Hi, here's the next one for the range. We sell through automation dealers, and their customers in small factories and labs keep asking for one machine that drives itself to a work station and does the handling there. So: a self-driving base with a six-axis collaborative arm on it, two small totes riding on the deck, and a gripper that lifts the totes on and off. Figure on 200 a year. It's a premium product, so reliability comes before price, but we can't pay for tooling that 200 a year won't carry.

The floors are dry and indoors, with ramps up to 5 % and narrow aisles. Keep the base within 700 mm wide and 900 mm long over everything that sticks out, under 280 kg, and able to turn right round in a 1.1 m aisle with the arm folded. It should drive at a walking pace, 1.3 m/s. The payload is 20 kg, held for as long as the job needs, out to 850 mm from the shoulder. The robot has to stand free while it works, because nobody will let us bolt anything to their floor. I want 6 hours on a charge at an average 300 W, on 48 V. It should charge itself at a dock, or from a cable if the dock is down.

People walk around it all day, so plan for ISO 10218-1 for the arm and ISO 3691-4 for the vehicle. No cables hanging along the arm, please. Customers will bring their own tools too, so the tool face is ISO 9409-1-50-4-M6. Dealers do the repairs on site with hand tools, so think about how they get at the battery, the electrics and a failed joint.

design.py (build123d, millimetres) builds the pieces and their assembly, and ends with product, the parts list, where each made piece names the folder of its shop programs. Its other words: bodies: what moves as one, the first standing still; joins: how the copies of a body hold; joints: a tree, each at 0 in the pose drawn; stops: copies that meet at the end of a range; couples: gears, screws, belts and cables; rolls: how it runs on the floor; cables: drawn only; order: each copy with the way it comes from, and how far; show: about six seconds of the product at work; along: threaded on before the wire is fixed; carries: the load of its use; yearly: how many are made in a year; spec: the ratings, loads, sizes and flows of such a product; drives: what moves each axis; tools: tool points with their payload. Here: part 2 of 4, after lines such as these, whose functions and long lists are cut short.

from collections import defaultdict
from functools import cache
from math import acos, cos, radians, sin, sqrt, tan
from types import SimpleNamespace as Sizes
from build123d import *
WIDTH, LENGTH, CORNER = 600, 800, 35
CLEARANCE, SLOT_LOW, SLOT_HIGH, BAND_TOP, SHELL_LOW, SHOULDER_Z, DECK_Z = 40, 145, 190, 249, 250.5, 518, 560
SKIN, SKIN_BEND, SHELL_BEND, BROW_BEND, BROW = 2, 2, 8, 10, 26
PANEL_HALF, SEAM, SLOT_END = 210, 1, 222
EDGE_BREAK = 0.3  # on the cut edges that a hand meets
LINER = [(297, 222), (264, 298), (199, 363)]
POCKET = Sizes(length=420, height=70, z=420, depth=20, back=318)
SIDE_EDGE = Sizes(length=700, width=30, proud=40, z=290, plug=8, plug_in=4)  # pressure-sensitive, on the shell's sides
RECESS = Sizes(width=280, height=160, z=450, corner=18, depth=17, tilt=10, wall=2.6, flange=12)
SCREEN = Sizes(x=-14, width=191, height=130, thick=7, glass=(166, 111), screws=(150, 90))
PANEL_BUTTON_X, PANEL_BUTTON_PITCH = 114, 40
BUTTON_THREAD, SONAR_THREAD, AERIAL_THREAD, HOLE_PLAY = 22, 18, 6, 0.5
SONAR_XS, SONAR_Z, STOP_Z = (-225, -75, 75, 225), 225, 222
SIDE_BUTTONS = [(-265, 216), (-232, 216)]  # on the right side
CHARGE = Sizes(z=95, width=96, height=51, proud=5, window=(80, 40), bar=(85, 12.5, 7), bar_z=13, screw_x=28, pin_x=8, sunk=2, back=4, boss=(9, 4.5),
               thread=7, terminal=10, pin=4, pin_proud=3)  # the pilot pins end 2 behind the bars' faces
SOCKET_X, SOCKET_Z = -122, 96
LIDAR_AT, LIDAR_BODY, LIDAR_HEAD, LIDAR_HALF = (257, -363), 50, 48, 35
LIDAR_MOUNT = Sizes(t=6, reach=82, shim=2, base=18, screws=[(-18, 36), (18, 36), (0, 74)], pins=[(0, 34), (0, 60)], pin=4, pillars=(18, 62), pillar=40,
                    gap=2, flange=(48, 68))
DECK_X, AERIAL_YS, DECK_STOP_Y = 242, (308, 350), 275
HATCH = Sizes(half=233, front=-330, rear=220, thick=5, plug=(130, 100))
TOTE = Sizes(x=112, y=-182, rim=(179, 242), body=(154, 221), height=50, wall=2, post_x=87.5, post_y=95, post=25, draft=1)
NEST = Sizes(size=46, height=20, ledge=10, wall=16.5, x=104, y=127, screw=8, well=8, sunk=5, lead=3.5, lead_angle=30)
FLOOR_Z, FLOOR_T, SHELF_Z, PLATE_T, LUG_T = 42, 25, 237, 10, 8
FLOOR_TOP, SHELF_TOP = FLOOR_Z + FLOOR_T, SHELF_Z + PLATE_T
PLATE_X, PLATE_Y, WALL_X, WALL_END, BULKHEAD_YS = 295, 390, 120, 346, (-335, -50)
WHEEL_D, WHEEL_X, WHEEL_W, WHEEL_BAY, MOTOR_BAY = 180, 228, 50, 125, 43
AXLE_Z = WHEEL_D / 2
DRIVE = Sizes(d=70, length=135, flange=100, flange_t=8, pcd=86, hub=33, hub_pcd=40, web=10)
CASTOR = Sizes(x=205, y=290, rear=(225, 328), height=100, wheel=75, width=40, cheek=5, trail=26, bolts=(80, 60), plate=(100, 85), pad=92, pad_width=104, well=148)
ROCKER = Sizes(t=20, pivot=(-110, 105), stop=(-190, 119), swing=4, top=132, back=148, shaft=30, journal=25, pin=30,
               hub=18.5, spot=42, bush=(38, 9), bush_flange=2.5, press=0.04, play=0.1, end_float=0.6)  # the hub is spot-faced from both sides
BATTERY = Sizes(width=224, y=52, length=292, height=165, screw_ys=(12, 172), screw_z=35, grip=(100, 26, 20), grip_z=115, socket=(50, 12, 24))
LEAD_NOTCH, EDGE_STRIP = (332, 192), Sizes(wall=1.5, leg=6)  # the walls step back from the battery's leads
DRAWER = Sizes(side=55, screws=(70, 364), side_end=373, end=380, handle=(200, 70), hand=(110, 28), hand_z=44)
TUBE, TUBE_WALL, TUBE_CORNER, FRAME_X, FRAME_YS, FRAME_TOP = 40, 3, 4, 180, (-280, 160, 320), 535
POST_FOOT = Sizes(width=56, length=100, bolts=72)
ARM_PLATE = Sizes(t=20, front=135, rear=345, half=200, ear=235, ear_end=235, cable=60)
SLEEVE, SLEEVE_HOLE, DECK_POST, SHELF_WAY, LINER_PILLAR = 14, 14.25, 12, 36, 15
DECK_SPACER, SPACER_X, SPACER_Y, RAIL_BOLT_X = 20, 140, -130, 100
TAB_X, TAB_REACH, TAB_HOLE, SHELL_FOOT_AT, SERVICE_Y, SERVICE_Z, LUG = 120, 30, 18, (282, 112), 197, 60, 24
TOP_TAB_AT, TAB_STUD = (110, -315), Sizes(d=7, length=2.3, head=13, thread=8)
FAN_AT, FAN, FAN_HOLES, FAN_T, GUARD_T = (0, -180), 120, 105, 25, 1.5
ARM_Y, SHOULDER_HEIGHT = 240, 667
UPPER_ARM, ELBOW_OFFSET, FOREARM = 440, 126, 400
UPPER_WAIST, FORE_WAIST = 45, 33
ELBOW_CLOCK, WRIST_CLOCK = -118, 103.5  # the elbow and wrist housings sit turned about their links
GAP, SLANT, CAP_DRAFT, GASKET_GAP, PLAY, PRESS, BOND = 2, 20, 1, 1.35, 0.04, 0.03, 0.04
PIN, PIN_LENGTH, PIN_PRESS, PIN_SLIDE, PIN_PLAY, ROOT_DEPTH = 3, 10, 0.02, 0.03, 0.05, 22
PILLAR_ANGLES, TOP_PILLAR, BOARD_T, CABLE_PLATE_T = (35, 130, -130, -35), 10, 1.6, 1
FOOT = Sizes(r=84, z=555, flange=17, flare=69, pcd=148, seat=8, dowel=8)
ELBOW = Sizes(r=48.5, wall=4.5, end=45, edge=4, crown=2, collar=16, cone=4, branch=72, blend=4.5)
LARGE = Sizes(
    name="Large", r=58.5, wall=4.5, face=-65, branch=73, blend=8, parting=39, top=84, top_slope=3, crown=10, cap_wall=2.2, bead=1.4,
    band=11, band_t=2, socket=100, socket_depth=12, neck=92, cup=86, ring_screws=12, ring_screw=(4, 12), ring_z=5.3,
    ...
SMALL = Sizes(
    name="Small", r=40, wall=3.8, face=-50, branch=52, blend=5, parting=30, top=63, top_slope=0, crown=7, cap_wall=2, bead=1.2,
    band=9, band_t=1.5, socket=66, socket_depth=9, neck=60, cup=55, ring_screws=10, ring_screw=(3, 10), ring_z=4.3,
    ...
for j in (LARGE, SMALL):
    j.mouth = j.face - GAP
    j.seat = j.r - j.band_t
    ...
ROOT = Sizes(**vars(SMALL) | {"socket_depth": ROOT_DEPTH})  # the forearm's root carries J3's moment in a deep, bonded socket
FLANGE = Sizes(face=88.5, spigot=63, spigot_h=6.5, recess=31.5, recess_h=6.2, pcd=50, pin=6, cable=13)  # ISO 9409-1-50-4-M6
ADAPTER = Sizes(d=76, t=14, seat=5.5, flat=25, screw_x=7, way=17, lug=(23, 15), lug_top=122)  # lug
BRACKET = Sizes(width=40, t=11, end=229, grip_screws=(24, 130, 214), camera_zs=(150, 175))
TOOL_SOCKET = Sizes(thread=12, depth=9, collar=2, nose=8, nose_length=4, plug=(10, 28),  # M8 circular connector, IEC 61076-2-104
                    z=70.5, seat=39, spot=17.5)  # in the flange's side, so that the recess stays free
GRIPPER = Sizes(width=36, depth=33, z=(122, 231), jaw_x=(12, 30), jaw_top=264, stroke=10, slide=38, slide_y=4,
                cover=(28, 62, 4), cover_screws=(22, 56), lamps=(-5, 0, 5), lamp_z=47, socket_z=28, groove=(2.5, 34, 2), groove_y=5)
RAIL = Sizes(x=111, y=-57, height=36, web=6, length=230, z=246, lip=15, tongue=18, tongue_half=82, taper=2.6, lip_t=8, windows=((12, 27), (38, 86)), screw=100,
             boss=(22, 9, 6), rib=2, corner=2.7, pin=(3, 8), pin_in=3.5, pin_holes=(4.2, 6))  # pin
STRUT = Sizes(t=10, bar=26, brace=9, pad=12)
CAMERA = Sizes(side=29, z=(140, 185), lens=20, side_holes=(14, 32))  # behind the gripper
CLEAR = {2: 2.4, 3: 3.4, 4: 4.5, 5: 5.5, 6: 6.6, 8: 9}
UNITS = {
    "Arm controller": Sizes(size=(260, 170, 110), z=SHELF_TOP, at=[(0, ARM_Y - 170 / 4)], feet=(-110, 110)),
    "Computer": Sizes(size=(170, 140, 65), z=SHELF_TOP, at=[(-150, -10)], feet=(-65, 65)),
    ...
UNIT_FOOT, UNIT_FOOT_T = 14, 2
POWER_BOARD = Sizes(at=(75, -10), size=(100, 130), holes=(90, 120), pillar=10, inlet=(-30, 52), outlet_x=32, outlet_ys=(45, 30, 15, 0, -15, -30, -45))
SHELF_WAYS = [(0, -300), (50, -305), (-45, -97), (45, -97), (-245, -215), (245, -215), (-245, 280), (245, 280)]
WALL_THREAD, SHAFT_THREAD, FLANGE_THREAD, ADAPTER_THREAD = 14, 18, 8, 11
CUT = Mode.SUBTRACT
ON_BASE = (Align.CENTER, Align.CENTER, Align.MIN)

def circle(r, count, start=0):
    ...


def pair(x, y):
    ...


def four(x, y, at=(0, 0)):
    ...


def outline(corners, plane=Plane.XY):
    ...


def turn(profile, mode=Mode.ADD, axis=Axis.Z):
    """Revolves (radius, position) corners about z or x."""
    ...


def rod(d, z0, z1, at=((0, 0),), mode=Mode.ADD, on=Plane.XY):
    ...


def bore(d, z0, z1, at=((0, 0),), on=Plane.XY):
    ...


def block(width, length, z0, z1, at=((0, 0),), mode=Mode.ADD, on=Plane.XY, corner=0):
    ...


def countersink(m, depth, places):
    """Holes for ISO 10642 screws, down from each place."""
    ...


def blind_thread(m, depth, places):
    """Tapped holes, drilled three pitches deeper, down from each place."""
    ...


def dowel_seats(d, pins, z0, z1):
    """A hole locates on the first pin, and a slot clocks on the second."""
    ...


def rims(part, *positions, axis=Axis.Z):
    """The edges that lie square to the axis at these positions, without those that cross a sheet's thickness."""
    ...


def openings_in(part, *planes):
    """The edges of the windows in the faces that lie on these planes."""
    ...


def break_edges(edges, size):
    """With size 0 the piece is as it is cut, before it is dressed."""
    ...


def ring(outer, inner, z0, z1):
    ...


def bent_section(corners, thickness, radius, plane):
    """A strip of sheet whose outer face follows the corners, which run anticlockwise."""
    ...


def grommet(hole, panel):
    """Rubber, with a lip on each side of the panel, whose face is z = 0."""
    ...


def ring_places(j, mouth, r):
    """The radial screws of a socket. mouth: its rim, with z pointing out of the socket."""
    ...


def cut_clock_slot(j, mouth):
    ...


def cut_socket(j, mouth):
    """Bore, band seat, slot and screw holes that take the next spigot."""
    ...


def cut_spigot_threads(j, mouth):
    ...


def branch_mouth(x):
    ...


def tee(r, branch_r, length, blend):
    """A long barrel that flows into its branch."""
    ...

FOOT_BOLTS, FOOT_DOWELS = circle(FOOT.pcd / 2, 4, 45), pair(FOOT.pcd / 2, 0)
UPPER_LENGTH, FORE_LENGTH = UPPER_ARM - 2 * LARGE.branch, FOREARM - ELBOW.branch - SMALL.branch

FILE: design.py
def link_mouths(length, clock):
    """The rims of the two sockets that take the spigots of a link that runs along z from 0."""
    return Location(), Pos(0, 0, length) * Rot(0, 0, clock) * Rot(180, 0, 0)


def link_body(j, length, waist):
    with BuildPart() as part:
        with BuildSketch(Plane.XZ):
            with BuildLine():
                ThreePointArc((j.r, 0), (waist, length / 2), (j.r, length))
                Polyline((j.r, length), (0, length), (0, 0), (j.r, 0))
            make_face()
        revolve()
    return part.part


def link_room(j, length, waist):
    start, out = 14, ROOT_DEPTH + 40
    mouth = j.r - j.wall - (j.r - waist) * (1 - (1 - 2 * start / length) ** 2)
    with BuildPart() as part:
        with BuildSketch(Plane.XZ):
            with BuildLine():
                ThreePointArc((mouth, start), (waist - j.wall, length / 2), (mouth, length - start))
                Polyline((mouth, length - start), (j.cup / 2, length - 4), (j.cup / 2, length + out), (0, length + out), (0, -out),
                         (j.cup / 2, -out), (j.cup / 2, 4), (mouth, start))
            make_face()
        revolve()
    return part.part


def link_stub(j, stock):
    """A spigot as it is cast, with stock and draft."""
    tip, r = j.socket_depth - 0.5 + stock, j.socket / 2 + stock
    with BuildPart() as part:
        turn([(0, -tip - 3), (r, -tip), (r, -stock - 0.6), (j.r, -stock), (j.r, 0), (0, 0)])
    return part.part


def link(root, j, length, waist, clock):
    near, tip, spigot = root.socket_depth - 0.5, j.socket_depth - 0.5, (j.socket - PLAY) / 2
    with BuildPart() as part:
        add(link_body(j, length, waist))
        turn([(0, -near), (spigot, -near, 0.8), (spigot, 0), (0, 0)])
        turn([(0, length), (spigot, length), (spigot, length + tip, 0.8), (0, length + tip)])
        add(link_room(j, length, waist), mode=CUT)
        for mouth in link_mouths(length, clock):
            cut_spigot_threads(j, mouth)
    return part.part


@cache
def make_upper_arm():
    return link(LARGE, LARGE, UPPER_LENGTH, UPPER_WAIST, ELBOW_CLOCK)


@cache
def make_forearm():
    return link(ROOT, SMALL, FORE_LENGTH, FORE_WAIST, WRIST_CLOCK)


ELBOW_MOUTH = ELBOW_OFFSET + LARGE.mouth


def elbow_body(stock=0):
    e, collar = ELBOW, ELBOW_MOUTH - ELBOW.collar
    with BuildPart() as part:
        add(tee(e.r, SMALL.r, e.branch + stock, e.blend))
        split(bisect_by=Plane.XY.offset(-e.end))
        split(bisect_by=Plane.XY.offset(ELBOW_MOUTH), keep=Keep.BOTTOM)
        with BuildSketch(Plane.XZ):
            with BuildLine():
                edge = JernArc((e.r, -e.end), (0, -1), e.edge, -85)
                crown = TangentArc((0, -e.end - e.edge - e.crown), edge @ 1, tangent=(1, 0))
                Polyline(crown @ 0, (0, -e.end), (e.r, -e.end))
            make_face()
        revolve()
        turn([(0, collar - e.cone), (e.r - 1, collar - e.cone), (LARGE.r, collar, 0.8), (LARGE.r, ELBOW_MOUTH + stock), (0, ELBOW_MOUTH + stock)])
    return part.part


def elbow_room(out=1):
    e, inside = ELBOW, ELBOW.r - ELBOW.wall
    collar = ELBOW_MOUTH - e.collar
    with BuildPart() as part:
        turn([(0, -e.end - 1.5), (inside, -e.end + 0.5, 3), (inside, collar - 2), (LARGE.neck / 2, collar + 1), (LARGE.neck / 2, ELBOW_MOUTH + out),
              (0, ELBOW_MOUTH + out)])
        neck = e.branch - ROOT.socket_depth - 3
        turn([(0, 0), (SMALL.r - e.wall, 0), (SMALL.r - e.wall, neck - 6), (SMALL.neck / 2, neck), (SMALL.neck / 2, e.branch + out),
              (0, e.branch + out)], axis=Axis.X)
    return part.part


@cache
def make_elbow():
    with BuildPart() as part:
        add(elbow_body())
        add(elbow_room(), mode=CUT)
        cut_socket(LARGE, Pos(0, 0, ELBOW_MOUTH))
        cut_socket(ROOT, branch_mouth(ELBOW.branch))
    return part.part


# Tool

TOOL_MOUTH = Pos(0, 0, -SMALL.mouth) * Rot(0, 180, 0)
FLANGE_HOLES, FLANGE_PIN = circle(FLANGE.pcd / 2, 4, 45), (0, FLANGE.pcd / 2)
ADAPTER_TOP = FLANGE.face + ADAPTER.t
ADAPTER_SEAT = FLANGE.face + ADAPTER.seat
TOOL_SIDE = Pos(0, 0, TOOL_SOCKET.z) * Rot(0, -90, 0)  # z runs out through the flange's side
BACK = Plane.XZ  # x across the gripper, y along the tool's axis, z toward the tote


def tool_flange_profile():
    j, f, rim, way = SMALL, FLANGE, -SMALL.mouth, TOOL_SOCKET.z + 7.5
    return [(j.socket / 2, rim, 0.5), (j.seat, rim), (j.seat, rim + j.band), (j.r, rim + j.band), (j.r, f.face - f.spigot_h, 1.5),
            ((f.spigot - 0.02) / 2, f.face - f.spigot_h), ((f.spigot - 0.02) / 2, f.face, 1),
            (f.recess / 2, f.face, 1), (f.recess / 2, f.face - f.recess_h), (0, f.face - f.recess_h), (0, way), (f.cable / 2, way),
            (f.cable / 2, rim + j.socket_depth, 1), (j.socket / 2, rim + j.socket_depth)]


@cache
def make_tool_flange():
    with BuildPart() as part:
        turn(tool_flange_profile())
        countersink(SMALL.ring_screw[0], SMALL.seat - SMALL.neck / 2, ring_places(SMALL, TOOL_MOUTH, SMALL.seat))
        cut_clock_slot(SMALL, TOOL_MOUTH)
        blind_thread(6, FLANGE_THREAD, [(x, y, FLANGE.face) for x, y in FLANGE_HOLES])
        bore(FLANGE.pin + 0.01, FLANGE.face - FLANGE.recess_h, FLANGE.face, [FLANGE_PIN])
        bore(TOOL_SOCKET.thread, 0, SMALL.r + 1, on=Plane(TOOL_SIDE))
        bore(TOOL_SOCKET.spot, TOOL_SOCKET.seat, SMALL.r + 1, on=Plane(TOOL_SIDE))
    return part.part


@cache
def make_tool_socket():
    """z = 0 is its seat on the flange's side."""
    s = TOOL_SOCKET
    with BuildPart() as part:
        with BuildSketch():
            RegularPolygon(7, 6, major_radius=False)
        extrude(amount=s.collar)
        rod(s.thread, -s.depth, 0)
        rod(s.nose, s.collar, s.collar + s.nose_length)
    return part.part


@cache
def make_tool_plug():
    s, (d, length) = TOOL_SOCKET, TOOL_SOCKET.plug
    with BuildPart() as part:
        turn([(s.nose / 2, 0), (d / 2, 0, 0.5), (d / 2, length - 8), (d / 2 - 1.5, length), (0, length), (0, s.nose_length + 0.5),
              (s.nose / 2, s.nose_length + 0.5)])
    return part.part


def adapter_profile():
    """As turned, before the top is milled down round the lug."""
    spigot, a = (FLANGE.recess - PLAY) / 2, ADAPTER
    return [(a.way / 2, FLANGE.face - 5, 0.5), (spigot, FLANGE.face - 5, 0.5), (spigot, FLANGE.face), (a.d / 2, FLANGE.face, 0.5),
            (a.d / 2, a.lug_top), (a.way / 2, a.lug_top)]


ADAPTER_SCREWS, LUG_SCREWS = pair(ADAPTER.screw_x, FLANGE.face + ADAPTER.t / 2), pair(ADAPTER.screw_x, ADAPTER.lug_top - ADAPTER.t / 2)
LUG_AT = (0, ADAPTER.lug[1] / 2 - ADAPTER.flat)
GRIPPER_SCREWS = [p for z in BRACKET.grip_screws[1:] for p in pair(BRACKET.grip_screws[0] / 2, z)]
CAMERA_SCREWS = [(0, z) for z in BRACKET.camera_zs]
BRACKET_FACE = ADAPTER.flat + BRACKET.t


@cache
def make_adapter():
    with BuildPart() as part:
        turn(adapter_profile())
        split(bisect_by=Plane.XY.offset(ADAPTER_TOP), keep=Keep.BOTTOM)
        block(*ADAPTER.lug, ADAPTER_TOP, ADAPTER.lug_top, [LUG_AT])
        block(ADAPTER.d, 20, FLANGE.face, ADAPTER_TOP, [(0, -ADAPTER.flat - 10)], CUT)
        bore(5, 0, ADAPTER.flat, LUG_SCREWS, on=BACK)
        bore(CLEAR[6], FLANGE.face, ADAPTER_TOP, FLANGE_HOLES)
        bore(11, ADAPTER_SEAT, ADAPTER_TOP, FLANGE_HOLES)
        bore(FLANGE.pin - 0.02, FLANGE.face, ADAPTER_TOP, [FLANGE_PIN])
        blind_thread(5, ADAPTER_THREAD, [BACK.location * Pos(x, z, ADAPTER.flat) for x, z in ADAPTER_SCREWS])
    return part.part


@cache
def make_gripper_bracket():
    with BuildPart() as part:
        block(BRACKET.width, BRACKET.end - FLANGE.face, 0, BRACKET.t, [(0, (BRACKET.end + FLANGE.face) / 2)], corner=2)
        bore(CLEAR[5], 0, BRACKET.t, ADAPTER_SCREWS + LUG_SCREWS)
        bore(CLEAR[4], 0, BRACKET.t, GRIPPER_SCREWS)
        countersink(3, BRACKET.t, [(x, y, BRACKET.t) for x, y in CAMERA_SCREWS])
    return part.part


JAW_X = sum(GRIPPER.jaw_x) / 2
JAW_SCREWS = [(JAW_X, -7), (JAW_X, 7)]
RAIL_SCREWS, RAIL_PIN_AT = (-RAIL.screw, RAIL.screw), (0, STRUT.t / 2)
GUIDE_Y = -RAIL.y - 7


@cache
def make_gripper():
    g, middle = GRIPPER, BRACKET_FACE + GRIPPER.depth / 2
    with BuildPart() as part:
        block(g.width, g.depth, *g.z, [(0, -middle)], corner=1.5)
        guides = [(0, side * g.slide_y - GUIDE_Y) for side in (-1, 1)]
        block(g.width, 7.1, g.z[1] - 9.05, g.z[1] - 3.95, guides, CUT)
        block(g.width, 4.1, g.z[1] - 4, g.z[1], guides, CUT)
        # On one side: the controller's cover with its screws, lamps and socket, and two grooves for sensors
        flank, (width, length, proud) = Plane((-g.width / 2, -middle, g.z[0]), x_dir=(0, -1, 0), z_dir=(-1, 0, 0)), g.cover
        heads, beyond = shifted(four(g.cover_screws[0] / 2, g.cover_screws[1] / 2), (0, length / 2)), length + 2 + g.groove[1] / 2
        block(width, length, 0, proud, [(0, length / 2)], on=flank)
        bore(3.4, proud - 1, proud, heads, on=flank)
        rod(2.8, proud - 1, proud - 0.2, heads, on=flank)
        bore(1.5, proud - 0.8, proud, heads + [(x, g.lamp_z) for x in g.lamps], on=flank)
        rod(11, 0, 12, [(4, g.socket_z)], on=flank)
        bore(7, 6, 12, [(4, g.socket_z)], on=flank)
        block(*g.groove[:2], -g.groove[2], 0, pair(g.groove_y, beyond), CUT, flank)
        bore(2.5, -2, 0, [(0, beyond)], on=flank)
        bore(4, BRACKET_FACE, BRACKET_FACE + 8, GRIPPER_SCREWS, on=BACK)
    return part.part


@cache
def make_jaw():
    """The two jaws' slides lie side by side, so that each is guided over most of the body's width."""
    g = GRIPPER
    slide = [(g.jaw_x[1] - JAW_X - g.slide / 2, g.slide_y)]
    with BuildPart() as part:
        block(g.slide, 7, g.z[1] - 9, g.z[1] - 4, slide)
        block(g.slide, 4, g.z[1] - 4, g.z[1], slide)
        block(g.jaw_x[1] - g.jaw_x[0], 4, g.z[1], g.z[1] + 1, [(0, g.slide_y)])
        block(g.jaw_x[1] - g.jaw_x[0], 14, g.z[1] + 0.5, g.jaw_top)
        bore(4, -7, 7, [(0, RAIL.z + y) for _, y in JAW_SCREWS], on=BACK)
    return part.part


def strut_outline():
    s, root, end = STRUT, GRIPPER.jaw_x[0], RAIL.x - RAIL.web
    inner, rise = end - s.pad, s.brace * sqrt(2)
    with BuildSketch() as sketch:
        with BuildLine():
            Polyline((root, 0), (root, s.bar / 2), (root + 15, s.bar / 2), (inner, RAIL.screw - 18), (inner, RAIL.screw + 14),
                     (end, RAIL.screw + 14), (end, RAIL.screw - 28), (inner + 3, RAIL.screw - 28),
                     (root + 15 + rise, s.bar / 2), (end, s.bar / 2), (end, 0), close=True)
        make_face()
        mirror(about=Plane.XZ)
        fillet([v for v in sketch.vertices() if abs(v.X - root - 15 - rise) < 0.01 or abs(v.X - root - 15) < 0.01 or abs(abs(v.Y) - RAIL.screw + 18) < 0.01], 2.7)
    return sketch.sketch


STRUT_HOLES = [(RAIL.x - RAIL.web - STRUT.pad / 2, side * (RAIL.screw - k)) for side in (-1, 1) for k in (-8, 8, 14)]


@cache
def make_strut():
    with BuildPart() as part:
        extrude(strut_outline(), STRUT.t, dir=(0, 0, 1))
        bore(CLEAR[4], 0, STRUT.t, JAW_SCREWS)
        bore(3, 0, STRUT.t, STRUT_HOLES)
        bore(4, RAIL.x - RAIL.web - STRUT.pad, RAIL.x, [(y, STRUT.t / 2) for y in RAIL_SCREWS], on=Plane.YZ)
        bore(RAIL.pin[0] + PIN_SLIDE, RAIL.x - RAIL.web - RAIL.pin_holes[1], RAIL.x, [RAIL_PIN_AT], on=Plane.YZ)
    return part.part


RAIL_WINDOWS = [(side * (a + b) / 2, b - a) for a, b in RAIL.windows for side in (-1, 1)]
RAIL_WINDOW_Y, RAIL_WINDOW_H = 19, 15


@cache
def make_rail():
    """Lies on its outer face: x along it, y from the struts' edge to the lip. The tongue hooks under the tote's rim,
    and its tapered ends centre the tote between its posts."""
    r = RAIL
    with BuildPart() as part:
        block(r.length, r.height, 0, r.web, [(0, r.height / 2)])
        block(r.length, r.lip_t, -r.rib, r.lip, [(0, r.height - r.lip_t / 2)])
        (width, crest, proud), foot = r.boss, r.height - r.lip_t
        extrude(outline([(crest, 0), (crest, -proud), (foot, -r.rib), (foot, 0)], Plane.YZ), width / 2, both=True)
        block(width + 2 * r.corner, r.corner, -r.rib, 0, [(0, foot - r.corner / 2)])
        bore(2 * r.corner, -r.rib, 0, pair(width / 2 + r.corner, foot - r.corner))
        tongue = [(-r.tongue_half, 0), (r.tongue_half, 0), (r.tongue_half, r.tongue, r.taper), (-r.tongue_half, r.tongue, r.taper)]
        extrude(outline(tongue, Plane.XZ.offset(-r.height)), r.lip_t, dir=(0, -1, 0))
        for x, length in RAIL_WINDOWS:
            block(length, RAIL_WINDOW_H, 0, r.web, [(x, RAIL_WINDOW_Y)], CUT, corner=r.corner)
        countersink(4, r.web, [Pos(x, STRUT.t / 2, 0) * Rot(180, 0, 0) for x in RAIL_SCREWS])
        bore(r.pin[0] - PIN_PRESS, r.web - r.pin_holes[0], r.web, [RAIL_PIN_AT])
    return part.part


@cache
def make_camera():
    c, middle = CAMERA, CAMERA.side / 2 - ADAPTER.flat
    with BuildPart() as part:
        block(c.side, c.side, *c.z, [(0, middle)], corner=2)
        rod(c.side - 2, c.z[1], c.z[1] + c.lens, [(0, middle)])
        bore(14, c.z[1] + c.lens - 3, c.z[1] + c.lens, [(0, middle)])
        rod(11, c.z[0] - 8, c.z[0], [(0, middle)])
        bore(2, -c.side / 2, 2 - c.side / 2, shifted(four(c.side_holes[0] / 2, c.side_holes[1] / 2), (middle, sum(c.z) / 2)), on=Plane.YZ)
        bore(3, ADAPTER.flat - 6, ADAPTER.flat, CAMERA_SCREWS, on=BACK)
    return part.part


# Chassis

CASTOR_BOLTS = four(CASTOR.bolts[0] / 2, CASTOR.bolts[1] / 2)
TAB_Y = LENGTH / 2 - SKIN - TAB_HOLE
# The end covers slide onto studs under the floor. The front one is screwed down through the deck hatch, the rear one through its liner
TAB_SCREWS, TOP_TAB_SCREWS = four(TAB_X, TAB_Y), pair(*TOP_TAB_AT)
WALL_SCREW_YS = (-320, -110, 110, 300)
WALL_SCREWS = [p for y in WALL_SCREW_YS for p in pair(WALL_X + PLATE_T / 2, y)]
POSTS = [p for y in FRAME_YS[::2] for p in pair(FRAME_X, y)]
POST_BOLTS = [(x, y + side * POST_FOOT.bolts / 2) for x, y in POSTS for side in (-1, 1)]
DRAWER_SCREWS = pair(*DRAWER.screws)
BATTERY_SCREWS = [(BATTERY.y + y, BATTERY.screw_z) for y in BATTERY.screw_ys]
# A screw through each wall stands between the heads of the battery's screws: it stops the drawer at home, and 145 out, before it can tip
DRAWER_STOP = (BATTERY_SCREWS[1][0] - 7.5, FLOOR_TOP + BATTERY.screw_z)
ARM_PLATE_BOLTS = pair(FRAME_X, ARM_Y) + [p for y in FRAME_YS[1:] for p in pair(RAIL_BOLT_X, y)]
SPACERS, HATCH_EARS = pair(SPACER_X, FRAME_YS[0]) + pair(FRAME_X, SPACER_Y), pair(HATCH.half - 9, HATCH.rear - 10)
FAN_SCREWS, BOARD_SCREWS = four(FAN_HOLES / 2, FAN_HOLES / 2), four(POWER_BOARD.holes[0] / 2, POWER_BOARD.holes[1] / 2)


# The front lidar's frame: y runs inward from the corner, and z = 0 is its bracket's underside
LIDAR_SEAT = Pos(*LIDAR_AT, SHELF_Z - LIDAR_MOUNT.shim - LIDAR_MOUNT.t) * Rot(0, 0, 45)


def at_lidars(points):
    return [tuple((Rot(0, 0, spin) * LIDAR_SEAT * Pos(*p)).position)[:2] for spin in (0, 180) for p in points]


def shifted(points, by):
    return [(x + by[0], y + by[1]) for x, y in points]


def unit_feet(unit):
    return [(x, side * (unit.size[1] + UNIT_FOOT) / 2) for x in unit.feet for side in (-1, 1)]


def unit_screws(z):
    return [p for unit in UNITS.values() if unit.z == z for at in unit.at for p in shifted(unit_feet(unit), at)]


def chassis_outline():
    return outline([(x * PLATE_X, y * PLATE_Y, CORNER) for x, y in ((-1, -1), (1, -1), (1, 1), (-1, 1))])


@cache
def make_floor_plate(edge=EDGE_BREAK):
    with BuildPart() as part:
        extrude(chassis_outline(), FLOOR_T)
        block(220, 2 * WHEEL_BAY, 0, FLOOR_T, pair(PLATE_X, 0), CUT, corner=12)
        block(260, 2 * MOTOR_BAY, 0, FLOOR_T, pair(180, 0), CUT, corner=12)
        bore(CASTOR.well, 0, FLOOR_T, pair(CASTOR.x, -CASTOR.y))
        block(2 * CASTOR.well, 2 * CASTOR.well, 0, FLOOR_T, pair(*(v + CASTOR.well / 2 for v in CASTOR.rear)), CUT, corner=CASTOR.well / 2)
        block(2 * LUG_T, LUG + 4, 0, FLOOR_T, four(X - SKIN, SERVICE_Y), CUT)
        break_edges(rims(part, 0, FLOOR_T), edge)
        bore(5, 0, FLOOR_T, TAB_SCREWS + unit_screws(FLOOR_TOP))
        bore(6, 0, FLOOR_T, DRAWER_SCREWS)
    return part.part


WALL_HEIGHT = SHELF_Z - FLOOR_TOP
LINER_Z = (SLOT_LOW + SLOT_HIGH) / 2
LINER_SCREWS, WALL_END_THREAD = pair(WALL_X + PLATE_T / 2, LINER_Z), Pos(WALL_END, LINER_Z, PLATE_T / 2) * Rot(0, 90, 0)
WALL_THREADS = [Pos(y, SHELF_Z, PLATE_T / 2) * Rot(-90, 0, 0) for y in WALL_SCREW_YS]
FUSE_SCREWS = shifted([p[::-1] for p in unit_feet(UNITS["Fuse block"])], UNITS["Fuse block"].at[0])
WALL_WINDOWS = [(-205, 195), (-95, 195), (150, 175)]


@cache
def make_side_wall():
    """x runs along the robot and y is the height above the ground."""
    with BuildPart() as part:
        block(2 * WALL_END, WALL_HEIGHT, 0, PLATE_T, [(0, FLOOR_TOP + WALL_HEIGHT / 2)])
        block(2 * MOTOR_BAY, 4 * MOTOR_BAY, 0, PLATE_T, [(0, AXLE_Z - MOTOR_BAY + 5)], CUT, corner=MOTOR_BAY - 8)
        block(60, 44, 0, PLATE_T, WALL_WINDOWS, CUT, corner=12)
        bore(ROCKER.shaft + 0.3, 0, PLATE_T, [ROCKER.pivot])
        bore(ROCKER.pin + 0.3, 0, PLATE_T, [ROCKER.stop])
        block(100, 100, 0, PLATE_T, shifted([LEAD_NOTCH], (50, 50)), CUT, corner=5)
        bore(6, 0, PLATE_T, [DRAWER_STOP])
        bore(5, 0, PLATE_T, FUSE_SCREWS)
        blind_thread(6, WALL_THREAD, WALL_THREADS)
        blind_thread(5, WALL_THREAD, [WALL_END_THREAD])
    return part.part


@cache
def make_edge_strip():
    """A rubber channel over the wall's edge, in the wall's coordinates."""
    s, (edge, low) = EDGE_STRIP, LEAD_NOTCH
    length, middle = SHELF_Z - low - 6, (SHELF_Z + low + 5) / 2
    with BuildPart() as part:
        block(s.leg + s.wall, length, -s.wall, PLATE_T + s.wall, [(edge + (s.wall - s.leg) / 2, middle)])
        block(2 * s.leg, length, 0, PLATE_T, [(edge - s.leg, middle)], CUT)
    return part.part


@cache
def make_bulkhead():
    with BuildPart() as part:
        block(2 * WALL_X, WALL_HEIGHT, 0, PLATE_T, [(0, FLOOR_TOP + WALL_HEIGHT / 2)])
        block(170, 110, 0, PLATE_T, [(0, FLOOR_TOP + 85)], CUT, corner=20)
    return part.part


@cache
def make_castor_shelf():
    inner, outer, half = WALL_X + PLATE_T - CASTOR.rear[0], CASTOR.pad_width / 2, CASTOR.pad / 2
    with BuildPart() as part:
        extrude(outline([(inner, -half), (outer, -half, 6), (outer, half, 6), (inner, half)]), PLATE_T)
        bore(8, 0, PLATE_T, CASTOR_BOLTS)
    return part.part


@cache
def make_gusset():
    with BuildPart() as part:
        extrude(outline([(0, 0, 10), (100, 0), (100, 10), (10, 70), (0, 70)]), PLATE_T)
    return part.part


@cache
def make_castor_pad():
    with BuildPart() as part:
        block(CASTOR.pad_width, CASTOR.pad, 0, PLATE_T, corner=6)
        bore(8, 0, PLATE_T, CASTOR_BOLTS)
    return part.part


DRIVE_SCREWS, HUB_SCREWS = circle(DRIVE.pcd / 2, 6), circle(DRIVE.hub_pcd / 2, 6)
STOP_HOLE = ROCKER.pin + 2 * round((Vector(*ROCKER.stop) - Vector(*ROCKER.pivot)).length * radians(ROCKER.swing), 1)
ROCKER_OUT, SPOT_DEPTH = CASTOR.x + ROCKER.t / 2, (ROCKER.t - ROCKER.hub) / 2

@cache
def make_rocker():
    """x runs along the robot and y is the height above the ground."""
    nose, pad = -CASTOR.y - CASTOR.pad / 2 + 10, CASTOR.height + PLATE_T
    with BuildPart() as part:
        extrude(outline([(nose, pad), (-CASTOR.y + CASTOR.pad / 2 + 6, pad), (-215, 92), (-180, 90), (-145, 76), (0, 60), (0, 138),
                         (-180, ROCKER.back),
                         (-224, ROCKER.back), (-240, ROCKER.top), (nose, ROCKER.top, 8)]), ROCKER.t)
        rod(DRIVE.flange + 4, 0, ROCKER.t, [(0, AXLE_Z)])
        bore(DRIVE.d + 0.1, 0, ROCKER.t, [(0, AXLE_Z)])
        bore(6, 0, ROCKER.t, shifted(DRIVE_SCREWS, (0, AXLE_Z)))
        bore(ROCKER.shaft, 0, ROCKER.t, [ROCKER.pivot])
        bore(ROCKER.spot, 0, SPOT_DEPTH, [ROCKER.pivot])
        bore(ROCKER.spot, ROCKER.t - SPOT_DEPTH, ROCKER.t, [ROCKER.pivot])
        bore(STOP_HOLE, 0, ROCKER.t, [ROCKER.stop])
    return part.part


JOURNAL_LENGTH = ROCKER.hub + 2 * ROCKER.bush_flange + ROCKER.end_float
SHAFT_SHOULDER, SHAFT_END = CASTOR.x - JOURNAL_LENGTH / 2, CASTOR.x + JOURNAL_LENGTH / 2


def cross_shaft_profile():
    journal = (ROCKER.journal - ROCKER.play) / 2
    half = [(ROCKER.shaft / 2, SHAFT_SHOULDER), (journal, SHAFT_SHOULDER), (journal, SHAFT_END, 1), (0, SHAFT_END)]
    return [(p[0], -p[1], *p[2:]) for p in reversed(half)] + half


@cache
def make_cross_shaft():
    with BuildPart() as part:
        turn(cross_shaft_profile())
        blind_thread(8, SHAFT_THREAD, [Pos(0, 0, SHAFT_END), Pos(0, 0, -SHAFT_END) * Rot(180, 0, 0)])
    return part.part


@cache
def make_stop_bar():
    with BuildPart() as part:
        rod(ROCKER.pin, -ROCKER_OUT, ROCKER_OUT)
    return part.part


@cache
def make_end_washer():
    return ring(ROCKER.bush[0], CLEAR[8], 0, 3)


@cache
def make_rocker_bush():
    flange, length = ROCKER.bush
    with BuildPart() as part:
        rod(flange, 0, ROCKER.bush_flange)
        rod(ROCKER.shaft + ROCKER.press, -length, 0)
        bore(ROCKER.journal, -length, ROCKER.bush_flange)
    return part.part


@cache
def make_wheel_motor():
    """Servo motor with brake and wheel gearbox; z = 0 is its mounting face."""
    d = DRIVE
    with BuildPart() as part:
        rod(d.d, -ROCKER.t - d.length, 0)
        rod(d.flange, 0, d.flange_t)
        rod(d.d, 0, d.hub - 6)
        bore(50.06, d.hub - 22, d.hub)
        bore(CLEAR[6], 0, d.flange_t, DRIVE_SCREWS)
    return part.part


@cache
def make_wheel_hub():
    d = DRIVE
    with BuildPart() as part:
        rod(50, d.hub - 21.95, d.hub)
        rod(64, d.hub - 5.9, d.hub)
        rod(30, d.hub, d.hub + 5)
        bore(6, d.hub - 12, d.hub, HUB_SCREWS)
    return part.part


@cache
def make_drive_wheel():
    inner, web, r = WHEEL_X - ROCKER_OUT, DRIVE.hub, WHEEL_D / 2
    with BuildPart() as part:
        turn([(15.05, web), (r - 22, web), (r - 20, inner), (r, inner, 3), (r, inner + WHEEL_W, 3), (r - 20, inner + WHEEL_W),
              (r - 22, web + DRIVE.web), (15.05, web + DRIVE.web)])
        bore(CLEAR[6], web, web + DRIVE.web, HUB_SCREWS)
        with Locations((0, 0, inner)), PolarLocations(r, 48, 3.75):
            Box(6, 3.5, WHEEL_W, align=ON_BASE, mode=CUT)
    return part.part


@cache
def make_castor_plate():
    c = CASTOR
    with BuildPart() as part:
        block(*c.plate, c.height - 4, c.height, corner=6)
        rod(58, c.height - 13, c.height - 4)
        bore(30.1, c.height - 13, c.height - 7)
        bore(40.1, c.height - 10.05, c.height - 6.95)
        bore(CLEAR[8], c.height - 4, c.height, CASTOR_BOLTS)
    return part.part


@cache
def make_castor_fork():
    c, top = CASTOR, CASTOR.height - 13.1
    with BuildPart() as part:
        cheek = outline([(-24, top - 5), (c.trail - 11, c.wheel / 2 - 10, 4), (c.trail + 12, c.wheel / 2 - 10, 4), (c.trail + 12, top - 20),
                         (24, top - 5), (24, top), (-24, top)], Plane.YZ)
        extrude(cheek, c.width / 2 + 0.5 + c.cheek, both=True)
        block(c.width + 1, 120, 0, top - 5, mode=CUT)
        rod(56, top - 5, top)
        rod(30, top, c.height - 7)
        rod(40, c.height - 10, c.height - 7)
        rod(12, -c.width / 2 - c.cheek - 2, c.width / 2 + c.cheek + 2, [(c.trail, c.wheel / 2)], on=Plane.YZ)
    return part.part


@cache
def make_castor_wheel():
    c = CASTOR
    with BuildPart() as part:
        turn([(6.03, -c.width / 2 - 0.4), (12, -c.width / 2 - 0.4), (14, -8), (26, -8), (28, -c.width / 2), (c.wheel / 2, -c.width / 2, 3),
              (c.wheel / 2, c.width / 2, 3), (28, c.width / 2), (26, 8), (14, 8), (12, c.width / 2 + 0.4), (6.03, c.width / 2 + 0.4)])
    return part.part


BATTERY_SOCKET = (80, BATTERY.y + BATTERY.length + BATTERY.socket[1] / 2, 149)  # its mouth faces right, on the rear face above the slot


@cache
def make_battery():
    b = BATTERY
    with BuildPart() as part:
        block(b.width, b.length, SKIN, SKIN + b.height, [(0, b.y + b.length / 2)])
        fillet(part.edges().filter_by(Axis.Y), 5)
        with Locations(BATTERY_SOCKET):
            Box(*b.socket, align=(Align.MAX, Align.CENTER, Align.CENTER))
        for face in (b.y + b.grip[2], b.y + b.length):
            block(*b.grip[:2], -face, b.grip[2] - face, [(0, b.grip_z)], CUT, Plane.XZ, 8)
        bore(5, b.width / 2 - 10, b.width / 2, BATTERY_SCREWS, on=Plane.YZ)
        bore(5, -b.width / 2, 10 - b.width / 2, BATTERY_SCREWS, on=Plane.YZ)
    return part.part


@cache
def make_battery_drawer():
    d, half = DRAWER, BATTERY.width / 2 + SKIN
    with BuildPart() as part:
        extrude(bent_section([(-half, d.side), (-half, 0), (half, 0), (half, d.side)], SKIN, SKIN_BEND, Plane.XZ.offset(-BATTERY.y)),
                d.side_end - BATTERY.y, dir=(0, 1, 0))
        extrude(bent_section([(d.screws[1], 0), (d.end, 0), (d.end, d.handle[1])], SKIN, SKIN_BEND, Plane.YZ), d.handle[0] / 2, both=True)
        block(*d.hand, -d.end, SKIN - d.end, [(0, d.hand_z)], CUT, Plane.XZ, 12)
        bore(CLEAR[5], -half, half, BATTERY_SCREWS, on=Plane.YZ)
        bore(CLEAR[6], 0, SKIN, DRAWER_SCREWS)
    return part.part


@cache
def make_shelf_plate():
    with BuildPart() as part:
        extrude(chassis_outline(), PLATE_T)
        bore(SHELF_WAY, 0, PLATE_T, SHELF_WAYS)
        with BuildSketch():
            for y, length in ((-50, 60), (-30, 100), (-10, 114), (10, 114), (30, 100), (50, 60)):
                with Locations((FAN_AT[0], FAN_AT[1] + y)):
                    SlotOverall(length, 10)
        extrude(amount=PLATE_T, mode=CUT)
        countersink(6, PLATE_T, [(x, y, PLATE_T) for x, y in WALL_SCREWS])
        bore(CLEAR[5], 0, PLATE_T, four(*SHELL_FOOT_AT))
        bore(8, 0, PLATE_T, POST_BOLTS)
        bore(5, 0, PLATE_T, TOP_TAB_SCREWS + unit_screws(SHELF_TOP) + at_lidars(LIDAR_MOUNT.screws))
        bore(LIDAR_MOUNT.pin - PIN_PRESS, 0, PLATE_T, at_lidars(LIDAR_MOUNT.pins))
        bore(4, 0, PLATE_T, shifted(FAN_SCREWS, FAN_AT))
        bore(3, 0, PLATE_T, shifted(BOARD_SCREWS, POWER_BOARD.at))
    return part.part


@cache
def make_shelf_grommet():
    return grommet(SHELF_WAY, PLATE_T)


@cache
def make_panel_lug():
    with BuildPart() as part:
        block(LUG, LUG, 0, LUG_T)
        bore(5, 0, LUG_T)
    return part.part


def square_tube(start, end, plane):
    block(TUBE, TUBE, start, end, on=plane, corner=TUBE_CORNER)
    block(TUBE - 2 * TUBE_WALL, TUBE - 2 * TUBE_WALL, start, end, mode=CUT, on=plane, corner=TUBE_CORNER - TUBE_WALL)


POST_LENGTH, CROSS_HALF = FRAME_TOP - TUBE - SHELF_TOP - LUG_T, FRAME_X - TUBE / 2
SIDE_RAIL = (FRAME_YS[0] - TUBE / 2, FRAME_YS[2] + TUBE / 2)


@cache
def make_post():
    with BuildPart() as part:
        square_tube(0, POST_LENGTH, Plane.XY)
    return part.part


@cache
def make_side_rail():
    with BuildPart() as part:
        square_tube(*SIDE_RAIL, Plane.YZ)
        bore(SLEEVE_HOLE, -TUBE, TUBE, [(ARM_Y, 0)])
    return part.part


@cache
def make_cross_rail():
    with BuildPart() as part:
        square_tube(-CROSS_HALF, CROSS_HALF, Plane.YZ)
        bore(SLEEVE_HOLE, -TUBE, TUBE, pair(RAIL_BOLT_X, 0))
    return part.part


@cache
def make_rail_sleeve():
    """Takes a bolt's clamping force through the tube."""
    return ring(SLEEVE, CLEAR[8], 0, TUBE)


@cache
def make_deck_post():
    return ring(DECK_POST, 5, 0, DECK_SPACER)


@cache
def make_post_foot():
    with BuildPart() as part:
        block(POST_FOOT.width, POST_FOOT.length, 0, LUG_T, corner=6)
        bore(CLEAR[8], 0, LUG_T, [(0, -POST_FOOT.bolts / 2), (0, 0), (0, POST_FOOT.bolts / 2)])
    return part.part


@cache
def make_arm_plate():
    a = ARM_PLATE
    half = [(a.ear, a.front, 10), (a.ear, a.ear_end - 10), (a.half, a.ear_end + 25), (a.half, a.rear, 10)]
    with BuildPart() as part:
        extrude(outline(half + [(-p[0], *p[1:]) for p in reversed(half)]), a.t)
        bore(a.cable, 0, a.t, [(0, ARM_Y)])
        bore(8, 0, a.t, ARM_PLATE_BOLTS + shifted(FOOT_BOLTS, (0, ARM_Y)))
        bore(FOOT.dowel - 0.02, 0, a.t, shifted(FOOT_DOWELS, (0, ARM_Y)))
        bore(5, 0, a.t, HATCH_EARS)
    return part.part


@cache
def unit(name):
    """A boxed unit with a foot at each end and two plain sockets on top."""
    u = UNITS[name]
    width, length, height = u.size
    with BuildPart() as part:
        block(width, length + 2 * UNIT_FOOT, 0, UNIT_FOOT_T, corner=2)
        block(width, length, 0, height - 6, corner=3)
        block(min(width - 12, 60), 12, 0, height, [(0, -length / 4), (0, length / 4)])
        block(min(width - 12, 60) - 3, 9, height - 5, height, [(0, -length / 4), (0, length / 4)], CUT)
        bore(CLEAR[5], 0, UNIT_FOOT_T, unit_feet(u))
        if name == "Isolator":  # its handle faces the service panel
            rod(34, width / 2, width / 2 + 4, [(0, height / 2)], on=Plane.YZ)
            block(34, 9, width / 2, width / 2 + 18, [(0, height / 2)], on=Plane.YZ, corner=4)
    return part.part


@cache
def make_fan():
    with BuildPart() as part:
        block(FAN, FAN, 0, FAN_T, corner=6)
        bore(FAN - 6, 0, FAN_T)
        rod(42, 0, 22)
        with Locations((0, 0, 1.5)), PolarLocations(38, 4, 45):
            Box(42, 5, 3)
        with Locations((0, 0, 13)), PolarLocations(36, 7):
            Box(36, 22, 1.2, rotation=(35, 0, 0))
        bore(CLEAR[4], 0, FAN_T, FAN_SCREWS)
    return part.part


@cache
def make_fan_guard():
    with BuildPart() as part:
        with BuildSketch():
            for r in range(57, 10, -9):
                Circle(r)
                Circle(r - 1.6, mode=CUT)
            for angle in (45, -45):
                SlotCenterToCenter(FAN_HOLES * sqrt(2), 4, rotation=angle)
            with Locations(*FAN_SCREWS):
                Circle(4.5)
        extrude(amount=GUARD_T)
        bore(CLEAR[4], 0, GUARD_T, FAN_SCREWS)
    return part.part


@cache
def make_power_board():
    with BuildPart() as part:
        block(*POWER_BOARD.size, 0, BOARD_T)
        bore(3.2, 0, BOARD_T, BOARD_SCREWS)
    return part.part


# Covers

X, Y = WIDTH / 2, LENGTH / 2
FRONT = Plane.XZ.offset(Y)
RIGHT = Plane.YZ.offset(X)
WELD_GAP, CORNER_GAP = 0.2, 0.1


def corner_face(side):
    """The chamfer at the front left (-1) or front right (1), with y the height above the ground."""
    return Plane(origin=(side * (X - CORNER / 2), CORNER / 2 - Y, 0), x_dir=(1, side, 0), z_dir=(side, -1, 0))


def end_cover(front, keep, edge):
    plan = [(-X, -PANEL_HALF - SEAM / 2), (-X, CORNER - Y), (CORNER - X, -Y), (X - CORNER, -Y), (X, CORNER - Y), (X, -PANEL_HALF - SEAM / 2)]
    with BuildPart() as part:
        extrude(bent_section(plan, SKIN, SKIN_BEND, Plane.XY.offset(CLEARANCE)), BAND_TOP - CLEARANCE, dir=(0, 0, 1))
        block(2 * WIDTH, LENGTH, SLOT_LOW, SLOT_HIGH, [(0, -SLOT_END - Y)], CUT)
        bore(SONAR_THREAD + HOLE_PLAY, -SKIN, 0, [(x, SONAR_Z) for x in SONAR_XS], on=FRONT)
        bore(BUTTON_THREAD + HOLE_PLAY, -SKIN, 0, [(0, STOP_Z)], on=corner_face(-1))
        if front:
            block(CHARGE.window[0] + 0.4, CHARGE.window[1] + 0.4, -SKIN, 0, [(0, CHARGE.z)], CUT, FRONT, 3)
            bore(BUTTON_THREAD + HOLE_PLAY, -SKIN, 0, [(SOCKET_X, SOCKET_Z)], on=FRONT)
            bore(BUTTON_THREAD + HOLE_PLAY, -SKIN, 0, SIDE_BUTTONS, on=RIGHT)
        break_edges(rims(part, CLEARANCE, SLOT_LOW, SLOT_HIGH, BAND_TOP) + rims(part, plan[0][1], -SLOT_END, axis=Axis.Y), edge)
        split(bisect_by=Plane.XY.offset(SLOT_HIGH), keep=keep)
    return part.part


@cache
def make_front_skirt(edge=EDGE_BREAK):
    return end_cover(True, Keep.BOTTOM, edge)


@cache
def make_rear_skirt(edge=EDGE_BREAK):
    return end_cover(False, Keep.BOTTOM, edge)


@cache
def make_front_band(edge=EDGE_BREAK):
    return end_cover(True, Keep.TOP, edge)


@cache
def make_rear_band(edge=EDGE_BREAK):
    return end_cover(False, Keep.TOP, edge)


def slot_plate_outline():
    x, y, c = X - SKIN, Y - SKIN, CORNER - 0.6 * SKIN
    half = [(x - c, -y, 1.2), (x, c - y, 1.2), (x, 8 - SLOT_END), (x - 8, 8 - SLOT_END), (LINER[1][0] - 8, 5 - LINER[1][1]),
            (LINER[2][0] - 5, 9 - LINER[2][1])]
    return outline(half + [(-p[0], *p[1:]) for p in reversed(half)])


@cache
def make_slot_floor():
    with BuildPart() as part:
        extrude(slot_plate_outline(), SKIN, dir=(0, 0, 1))
    return part.part


@cache
def make_slot_roof():
    """Its slot passes the lidar's head as the cover slides on."""
    way = LIDAR_HEAD + 2 * LIDAR_MOUNT.gap
    with BuildPart() as part:
        extrude(slot_plate_outline(), SKIN, dir=(0, 0, 1))
        bore(way, 0, SKIN, [LIDAR_AT])
        block(way, Y, 0, SKIN, shifted([LIDAR_AT], (0, Y / 2)), CUT)
    return part.part


def slot_liner(screwed):
    plan = [(-x, -y) for x, y in LINER] + [(LINER[-1][0] - SKIN - SEAM / 2, -LINER[-1][1])]
    with BuildPart() as part:
        extrude(bent_section(plan, SKIN, SKIN_BEND, Plane.XY), SLOT_HIGH - SLOT_LOW, dir=(0, 0, 1))
        if screwed:
            bore(CLEAR[5], 0, Y, shifted(LINER_SCREWS, (0, -SLOT_LOW)), on=Plane.XZ)
    return part.part


@cache
def make_front_liner():
    return slot_liner(False)


@cache
def make_rear_liner():
    return slot_liner(True)


LIDAR_SCREWS, LINER_PILLARS = four(LIDAR_MOUNT.base, LIDAR_MOUNT.base), pair(*LIDAR_MOUNT.pillars)
LINER_BEHIND = (LIDAR_AT[0] - LIDAR_AT[1] - sum(LINER[-1])) / sqrt(2)


@cache
def make_corner_liner():
    """The slot's wall behind a lidar. It hangs on the lidar's bracket, and stays there when the cover comes off. Built in place, at the front right."""
    m, (width, reach) = LIDAR_MOUNT, LIDAR_MOUNT.flange
    low, top, seat = SLOT_LOW + SEAM, LIDAR_SEAT.position.Z - m.pillar, Plane(LIDAR_SEAT)
    root = -m.pillar - 2 * SKIN - SKIN_BEND
    with BuildPart() as part:
        extrude(bent_section([(x, -y) for x, y in reversed(LINER)], SKIN, SKIN_BEND, Plane.XY.offset(low)), top - low, dir=(0, 0, 1))
        block(width + 2 * SKIN, 4 * SKIN, root, 0, [(0, LINER_BEHIND)], CUT, seat)
        extrude(bent_section([(reach, -m.pillar), (LINER_BEHIND, -m.pillar), (LINER_BEHIND, root)], SKIN, SKIN_BEND, Plane(LIDAR_SEAT * Plane.YZ.location)),
                width / 2, both=True)
        bore(CLEAR[3], root, 0, LINER_PILLARS, on=seat)
    return part.part


@cache
def make_lidar_bracket():
    """Hangs under the steel shelf, with a hole and a slot for its two dowels, on three laminated shims that are peeled to level the scan."""
    m = LIDAR_MOUNT
    with BuildPart() as part:
        block(LIDAR_BODY, m.reach + LIDAR_BODY / 2, 0, m.t, [(0, (m.reach - LIDAR_BODY / 2) / 2)], corner=6)
        countersink(3, m.t, [(x, y, m.t) for x, y in LIDAR_SCREWS])
        bore(CLEAR[5], 0, m.t, m.screws)
        dowel_seats(m.pin, m.pins, 0, m.t)
        bore(3, 0, m.t, LINER_PILLARS)
    return part.part


@cache
def make_lidar_shim():
    return ring(12, CLEAR[5], 0, LIDAR_MOUNT.shim)


@cache
def make_cover_tab():
    """A fork, which slides under the head of its stud."""
    half, tip = TAB_STUD.d / 2 + 0.3, TAB_HOLE - TAB_REACH
    with BuildPart() as part:
        extrude(outline([(-20, tip, 5), (-half, tip, 2), (-half, 0), (half, 0), (half, tip, 2), (20, tip, 5), (20, TAB_HOLE), (-20, TAB_HOLE)]), SKIN)
        bore(2 * half, 0, SKIN)
    return part.part


@cache
def make_top_tab():
    reach, tip = Y - SKIN + TOP_TAB_AT[1], TAB_HOLE - TAB_REACH
    with BuildPart() as part:
        extrude(outline([(-20, tip, 5), (20, tip, 5), (20, reach), (-20, reach)]), SKIN)
        bore(CLEAR[5], 0, SKIN)
    return part.part


# Both side panels come off from outside, by four button screws each: the same panel left and right
SERVICE_SCREWS = [p for z in (SERVICE_Z, SHELF_Z - LUG / 2) for p in pair(SERVICE_Y, z)]


@cache
def make_service_panel(edge=EDGE_BREAK):
    """One on each side, over the drive wheel and the shell's screws; the right one opens on the isolator too."""
    with BuildPart() as part:
        block(2 * PANEL_HALF - SEAM, BAND_TOP - CLEARANCE, -SKIN, 0, [(0, (BAND_TOP + CLEARANCE) / 2)])
        break_edges(rims(part, -SKIN, 0), edge)
        bore(CLEAR[5], -SKIN, 0, SERVICE_SCREWS)
    return part.part


AERIALS, DECK_STOPS = [p for y in AERIAL_YS for p in pair(DECK_X, y)], pair(DECK_X, DECK_STOP_Y)
SLOPE = Vector(-CORNER, 0, DECK_Z - SHOULDER_Z)
SECTION = [(X, SHELL_LOW), (X, SHOULDER_Z), (X - CORNER, DECK_Z), (CORNER - X, DECK_Z), (-X, SHOULDER_Z), (-X, SHELL_LOW)]
DECK_END, BROW_LOW, BROW_HALF, SLOPE_TOP = Y - BROW - WELD_GAP, DECK_Z - BROW_BEND - SKIN, X - CORNER - 2.2, SLOPE.length - 15


def slope_face(side):
    """x runs up the slope from the shoulder."""
    return Plane(origin=(side * X, 0, SHOULDER_Z), x_dir=(side * SLOPE.X, 0, SLOPE.Z), z_dir=(side * SLOPE.Z, 0, CORNER))


@cache
def make_hood(edge=EDGE_BREAK):  # meets the two ends in welded seams
    """Sides, shoulders and deck of the upper shell in one bent sheet."""
    side_end, (x, _, z) = Y - CORNER - 0.9, slope_face(1).from_local_coords((SLOPE_TOP, 0, 0))
    tip = side_end - 3 + CORNER * SLOPE_TOP / SLOPE.length
    with BuildPart() as part:
        extrude(bent_section(SECTION, SKIN, SHELL_BEND, Plane.XZ), side_end, both=True)
        extrude(bent_section([(x, z), *SECTION[2:4], (-x, z)], SKIN, SHELL_BEND, Plane.XZ), DECK_END, both=True)
        for slope in map(slope_face, (-1, 1)):
            extrude(outline([(5, -side_end), (SLOPE_TOP, -tip), (SLOPE_TOP, tip), (5, side_end)], slope), SKIN, dir=-slope.z_dir)
        block(POCKET.length, POCKET.height, -WIDTH, WIDTH, [(0, POCKET.z)], CUT, Plane.YZ, 2)
        block(2 * (HATCH.half + SEAM), HATCH.rear - HATCH.front + 2 * SEAM, DECK_Z - SKIN, DECK_Z, [(0, (HATCH.rear + HATCH.front) / 2)], CUT,
              corner=4)
        break_edges(rims(part, SHELL_LOW) + openings_in(part, RIGHT, Plane.YZ.offset(-X), Plane.XY.offset(DECK_Z)), edge)
        bore(2 * (FOOT.r + SEAM), DECK_Z - SKIN, DECK_Z, [(0, ARM_Y)])
        bore(AERIAL_THREAD + HOLE_PLAY, DECK_Z - SKIN, DECK_Z, AERIALS)
        bore(BUTTON_THREAD + HOLE_PLAY, DECK_Z - SKIN, DECK_Z, DECK_STOPS)
        bore(SIDE_EDGE.plug + HOLE_PLAY, -WIDTH, WIDTH, [(0, SIDE_EDGE.z)], on=Plane.YZ)
    return part.part


def shell_end(front, edge):
    wing = 0.6
    plan = [(-X + wing, CORNER - Y - wing), (CORNER - X, -Y), (X - CORNER, -Y), (X - wing, CORNER - Y - wing)]
    with BuildPart() as part:
        extrude(bent_section(plan, SKIN, SKIN_BEND, Plane.XY.offset(SHELL_LOW)), BROW_LOW - SHELL_LOW, dir=(0, 0, 1))
        for side in (-1, 1):
            half, face = CORNER / sqrt(2), corner_face(side)
            rise = (DECK_Z - SHOULDER_Z) / (2 * half)
            extrude(outline([(side * half, SHOULDER_Z - 1), (side * half, DECK_Z), (side * (half - (DECK_Z - SHOULDER_Z + 1) / rise + 3), DECK_Z),
                             (side * (half - (BROW_LOW - SHOULDER_Z + 1) / rise), BROW_LOW)], face), SKIN, dir=-face.z_dir, mode=CUT)
        extrude(bent_section([(BROW - Y, DECK_Z), (-Y, DECK_Z), (-Y, BROW_LOW - 5)], SKIN, BROW_BEND, Plane.YZ), BROW_HALF, both=True)
        if front:
            block(RECESS.width, RECESS.height, -SKIN, 0, [(0, RECESS.z)], CUT, FRONT, RECESS.corner)
        break_edges(rims(part, SHELL_LOW) + openings_in(part, FRONT), edge)
    return part.part


@cache
def make_shell_front(edge=EDGE_BREAK):
    return shell_end(True, edge)


@cache
def make_shell_rear(edge=EDGE_BREAK):
    return shell_end(False, edge)


@cache
def make_right_corner():  # closes the corner where three bends meet
    """Built in place, at the front right."""
    with BuildPart() as part:
        with BuildSketch(Plane.XZ.offset(DECK_END + CORNER_GAP)) as sketch:
            Polygon(*SECTION, align=None)
            fillet(sketch.vertices().group_by(Axis.Y)[-1], SHELL_BEND + SKIN)
        extrude(amount=Y - DECK_END - CORNER_GAP)
        with BuildSketch(Plane.YZ) as sketch:
            Polygon((-Y, SHOULDER_Z), (0, SHOULDER_Z), (0, DECK_Z + 0.01), (-Y, DECK_Z + 0.01), align=None)
            fillet(sketch.vertices().group_by(Axis.Y)[-1].sort_by(Axis.X)[0], BROW_BEND + SKIN)
        extrude(amount=X, mode=Mode.INTERSECT)
        split(bisect_by=corner_face(1), keep=Keep.BOTTOM)
        split(bisect_by=Plane.YZ.offset(BROW_HALF + CORNER_GAP))
        split(bisect_by=Plane.XY.offset(BROW_LOW + CORNER_GAP))
        split(bisect_by=Plane(slope_face(1).from_local_coords((SLOPE_TOP + CORNER_GAP, 0, 0)), z_dir=SLOPE))
    return part.part


@cache
def make_left_corner():
    return mirror(make_right_corner(), Plane.YZ)


@cache
def make_shell_foot():
    reach = X - SKIN - SHELL_FOOT_AT[0]
    with BuildPart() as part:
        extrude(bent_section([(-12, 0), (reach, 0), (reach, 35)], SKIN, SKIN_BEND, Plane.XZ), 18, both=True)
        bore(6.4, 0, SKIN)
    return part.part


POCKET_WALL, POCKET_FLANGE = 1.7, 12


def pocket_form(grow):
    """The hollow of a side pocket, with z its depth behind the sheet."""
    p, depth = POCKET, POCKET.depth - SKIN
    run = (p.length - p.back) / 2 / p.depth
    spread = grow * sqrt(1 + run * run)
    with BuildPart() as part:
        with BuildSketch():
            RectangleRounded(p.length + 2 * spread, p.height + 2 * grow, 3 + grow)
        for z, rim in sorted({(depth + 0.4 * grow, grow), (depth + grow, 0.4 * grow)}):
            with BuildSketch(Plane.XY.offset(z)):
                RectangleRounded(p.length + 2 * spread - 2 * run * z, p.height + 2 * rim - 2, 3 + rim)
        loft(ruled=True)
    return part.part


@cache
def make_side_pocket():
    with BuildPart() as part:
        block(POCKET.length + 2 * POCKET_FLANGE, POCKET.height + 2 * POCKET_FLANGE, 0, POCKET_WALL)
        add(pocket_form(POCKET_WALL))
        add(pocket_form(0), mode=CUT)
    return part.part


# The recess is built as it sits: z = 0 at the back of the front sheet, +z toward the user
RECESS_FLOOR = Plane(Pos(0, 0, -RECESS.depth) * Rot(-RECESS.tilt, 0, 0))
PANEL_BUTTONS = [(PANEL_BUTTON_X, k * PANEL_BUTTON_PITCH) for k in (1, 0, -1)]
SCREEN_SCREWS = four(SCREEN.screws[0] / 2, SCREEN.screws[1] / 2, (SCREEN.x, 0))


def recess_form(grow):
    r = RECESS
    with BuildPart() as part:
        with BuildSketch():
            RectangleRounded(r.width + 2 * grow, r.height + 2 * grow, r.corner + grow)
        extrude(amount=-3 * r.depth, taper=3)
        split(bisect_by=RECESS_FLOOR.offset(-grow))
        if grow:
            fillet(part.faces().filter_by(RECESS_FLOOR)[0].edges(), 1.2 * grow)
    return part.part


@cache
def make_screen_recess():
    r = RECESS
    with BuildPart() as part:
        block(r.width + 2 * r.flange, r.height + 2 * r.flange, -r.wall, 0)
        add(recess_form(r.wall))
        add(recess_form(0), mode=CUT)
        bore(BUTTON_THREAD + HOLE_PLAY, -5, 0, PANEL_BUTTONS + [(SCREEN.x, 0)], on=RECESS_FLOOR)
        bore(CLEAR[3], -5, 0, SCREEN_SCREWS, on=RECESS_FLOOR)
    return part.part


TOTES = pair(TOTE.x, TOTE.y)
NEST_SCREWS = [(-NEST.screw, -NEST.screw), (NEST.screw - NEST.size, -NEST.screw), (-NEST.screw, NEST.screw - NEST.size)]
NESTS = [Pos(x + a * NEST.x, y + b * NEST.y) * Rot(0, 0, 90 * k) for x, y in TOTES for k, (a, b) in enumerate(((1, 1), (-1, 1), (-1, -1), (1, -1)))]


@cache
def make_deck_panel():
    h = HATCH
    with BuildPart() as part:
        block(2 * h.half, h.rear - h.front, 0, h.thick, [(0, (h.rear + h.front) / 2)], corner=3)
        bore(2 * (FOOT.r + SEAM), 0, h.thick, [(0, ARM_Y)])
        break_edges(rims(part, h.thick), EDGE_BREAK)
        bore(40, 0, h.thick, [h.plug])
        bore(4, 0, h.thick, [tuple((nest * Pos(*p)).position)[:2] for nest in NESTS for p in NEST_SCREWS])
        countersink(5, h.thick, [(x, y, h.thick) for x, y in SPACERS + HATCH_EARS])
    return part.part


@cache
def make_nest():
    """Its outer corner is the origin."""
    n = NEST
    with BuildPart() as part:
        block(n.size, n.size, 0, n.height, [(-n.size / 2, -n.size / 2)], corner=1)
        block(n.size, n.size, n.ledge, n.height, [(-n.wall - n.size / 2, -n.wall - n.size / 2)], CUT, corner=3.2)
        with BuildSketch(Plane.XY.offset(n.height - n.lead / tan(radians(n.lead_angle)))):
            with Locations((-n.wall - n.size / 2, -n.wall - n.size / 2)):
                RectangleRounded(n.size, n.size, 3.2)
        with BuildSketch(Plane.XY.offset(n.height)):
            with Locations((-n.wall - n.size / 2, -n.wall - n.size / 2)):
                RectangleRounded(n.size + 2 * n.lead, n.size + 2 * n.lead, 3.2 + n.lead)
        loft(ruled=True, mode=CUT)
        bore(CLEAR[4], 0, n.height, NEST_SCREWS)
        bore(n.well, n.height - n.sunk, n.height, NEST_SCREWS)
    return part.part


TOTE_POSTS = four(TOTE.post_x - 8, TOTE.post_y)


def tote_outside():
    t = TOTE
    with BuildPart() as part:
        block(*t.rim, t.height - t.wall, t.height, corner=4)
        with BuildSketch(Plane.XY.offset(t.height - t.wall)):
            RectangleRounded(*t.body, 4)
        extrude(amount=t.wall - t.height, taper=t.draft)
        with BuildSketch(Plane.XY.offset(t.height - t.wall)):
            with Locations(*TOTE_POSTS):
                RectangleRounded(16, t.post, 2)
        extrude(amount=t.wall - t.height, taper=t.draft)
    return part.part


def tote_room():
    t = TOTE
    with BuildPart() as part:
        with BuildSketch(Plane.XY.offset(t.height)):
            RectangleRounded(t.body[0] - 2 * t.wall, t.body[1] - 2 * t.wall, 2.5)
            with Locations(*four((t.body[0] / 2 + t.post_x - t.wall) / 2, t.post_y)):  # the posts are cored out through the rim
                RectangleRounded(t.post_x - t.wall - t.body[0] / 2, t.post - 2 * t.wall, 1.5)
        extrude(amount=t.wall - t.height, taper=t.draft)
    return part.part


@cache
def make_tote():
    with BuildPart() as part:
        add(tote_outside())
        add(tote_room(), mode=CUT)
    return part.part


CHARGE_SCREWS, CHARGE_TERMINALS = four(CHARGE.screw_x, CHARGE.bar_z), [(0, -CHARGE.bar_z), (0, CHARGE.bar_z)]
TERMINAL_Z, PIN_END = CHARGE.proud - CHARGE.sunk - CHARGE.terminal, -17


@cache
def make_charge_block():
    c = CHARGE
    with BuildPart() as part:
        block(c.width, c.height, 0, c.proud, corner=5)
        block(*c.window, 0.2 - SKIN, 0, corner=3)
        block(c.bar[0] + 0.2, c.bar[1] + 0.2, c.proud - c.sunk, c.proud, [(0, -c.bar_z), (0, c.bar_z)], CUT, corner=2.7)
        bore(c.boss[0] + 0.3, -SKIN, c.proud, CHARGE_SCREWS + CHARGE_TERMINALS)
        bore(CLEAR[c.pin], -SKIN, c.proud, pair(c.pin_x, 0))
    return part.part


@cache
def make_charge_backing():
    c = CHARGE
    with BuildPart() as part:
        block(c.width, c.height, 0, c.back, corner=5)
        bore(CLEAR[5], 0, c.back, CHARGE_SCREWS)
        bore(c.boss[0] + 0.5, 0, c.back, CHARGE_TERMINALS)
        bore(CLEAR[c.pin], 0, c.back, pair(c.pin_x, 0))
    return part.part
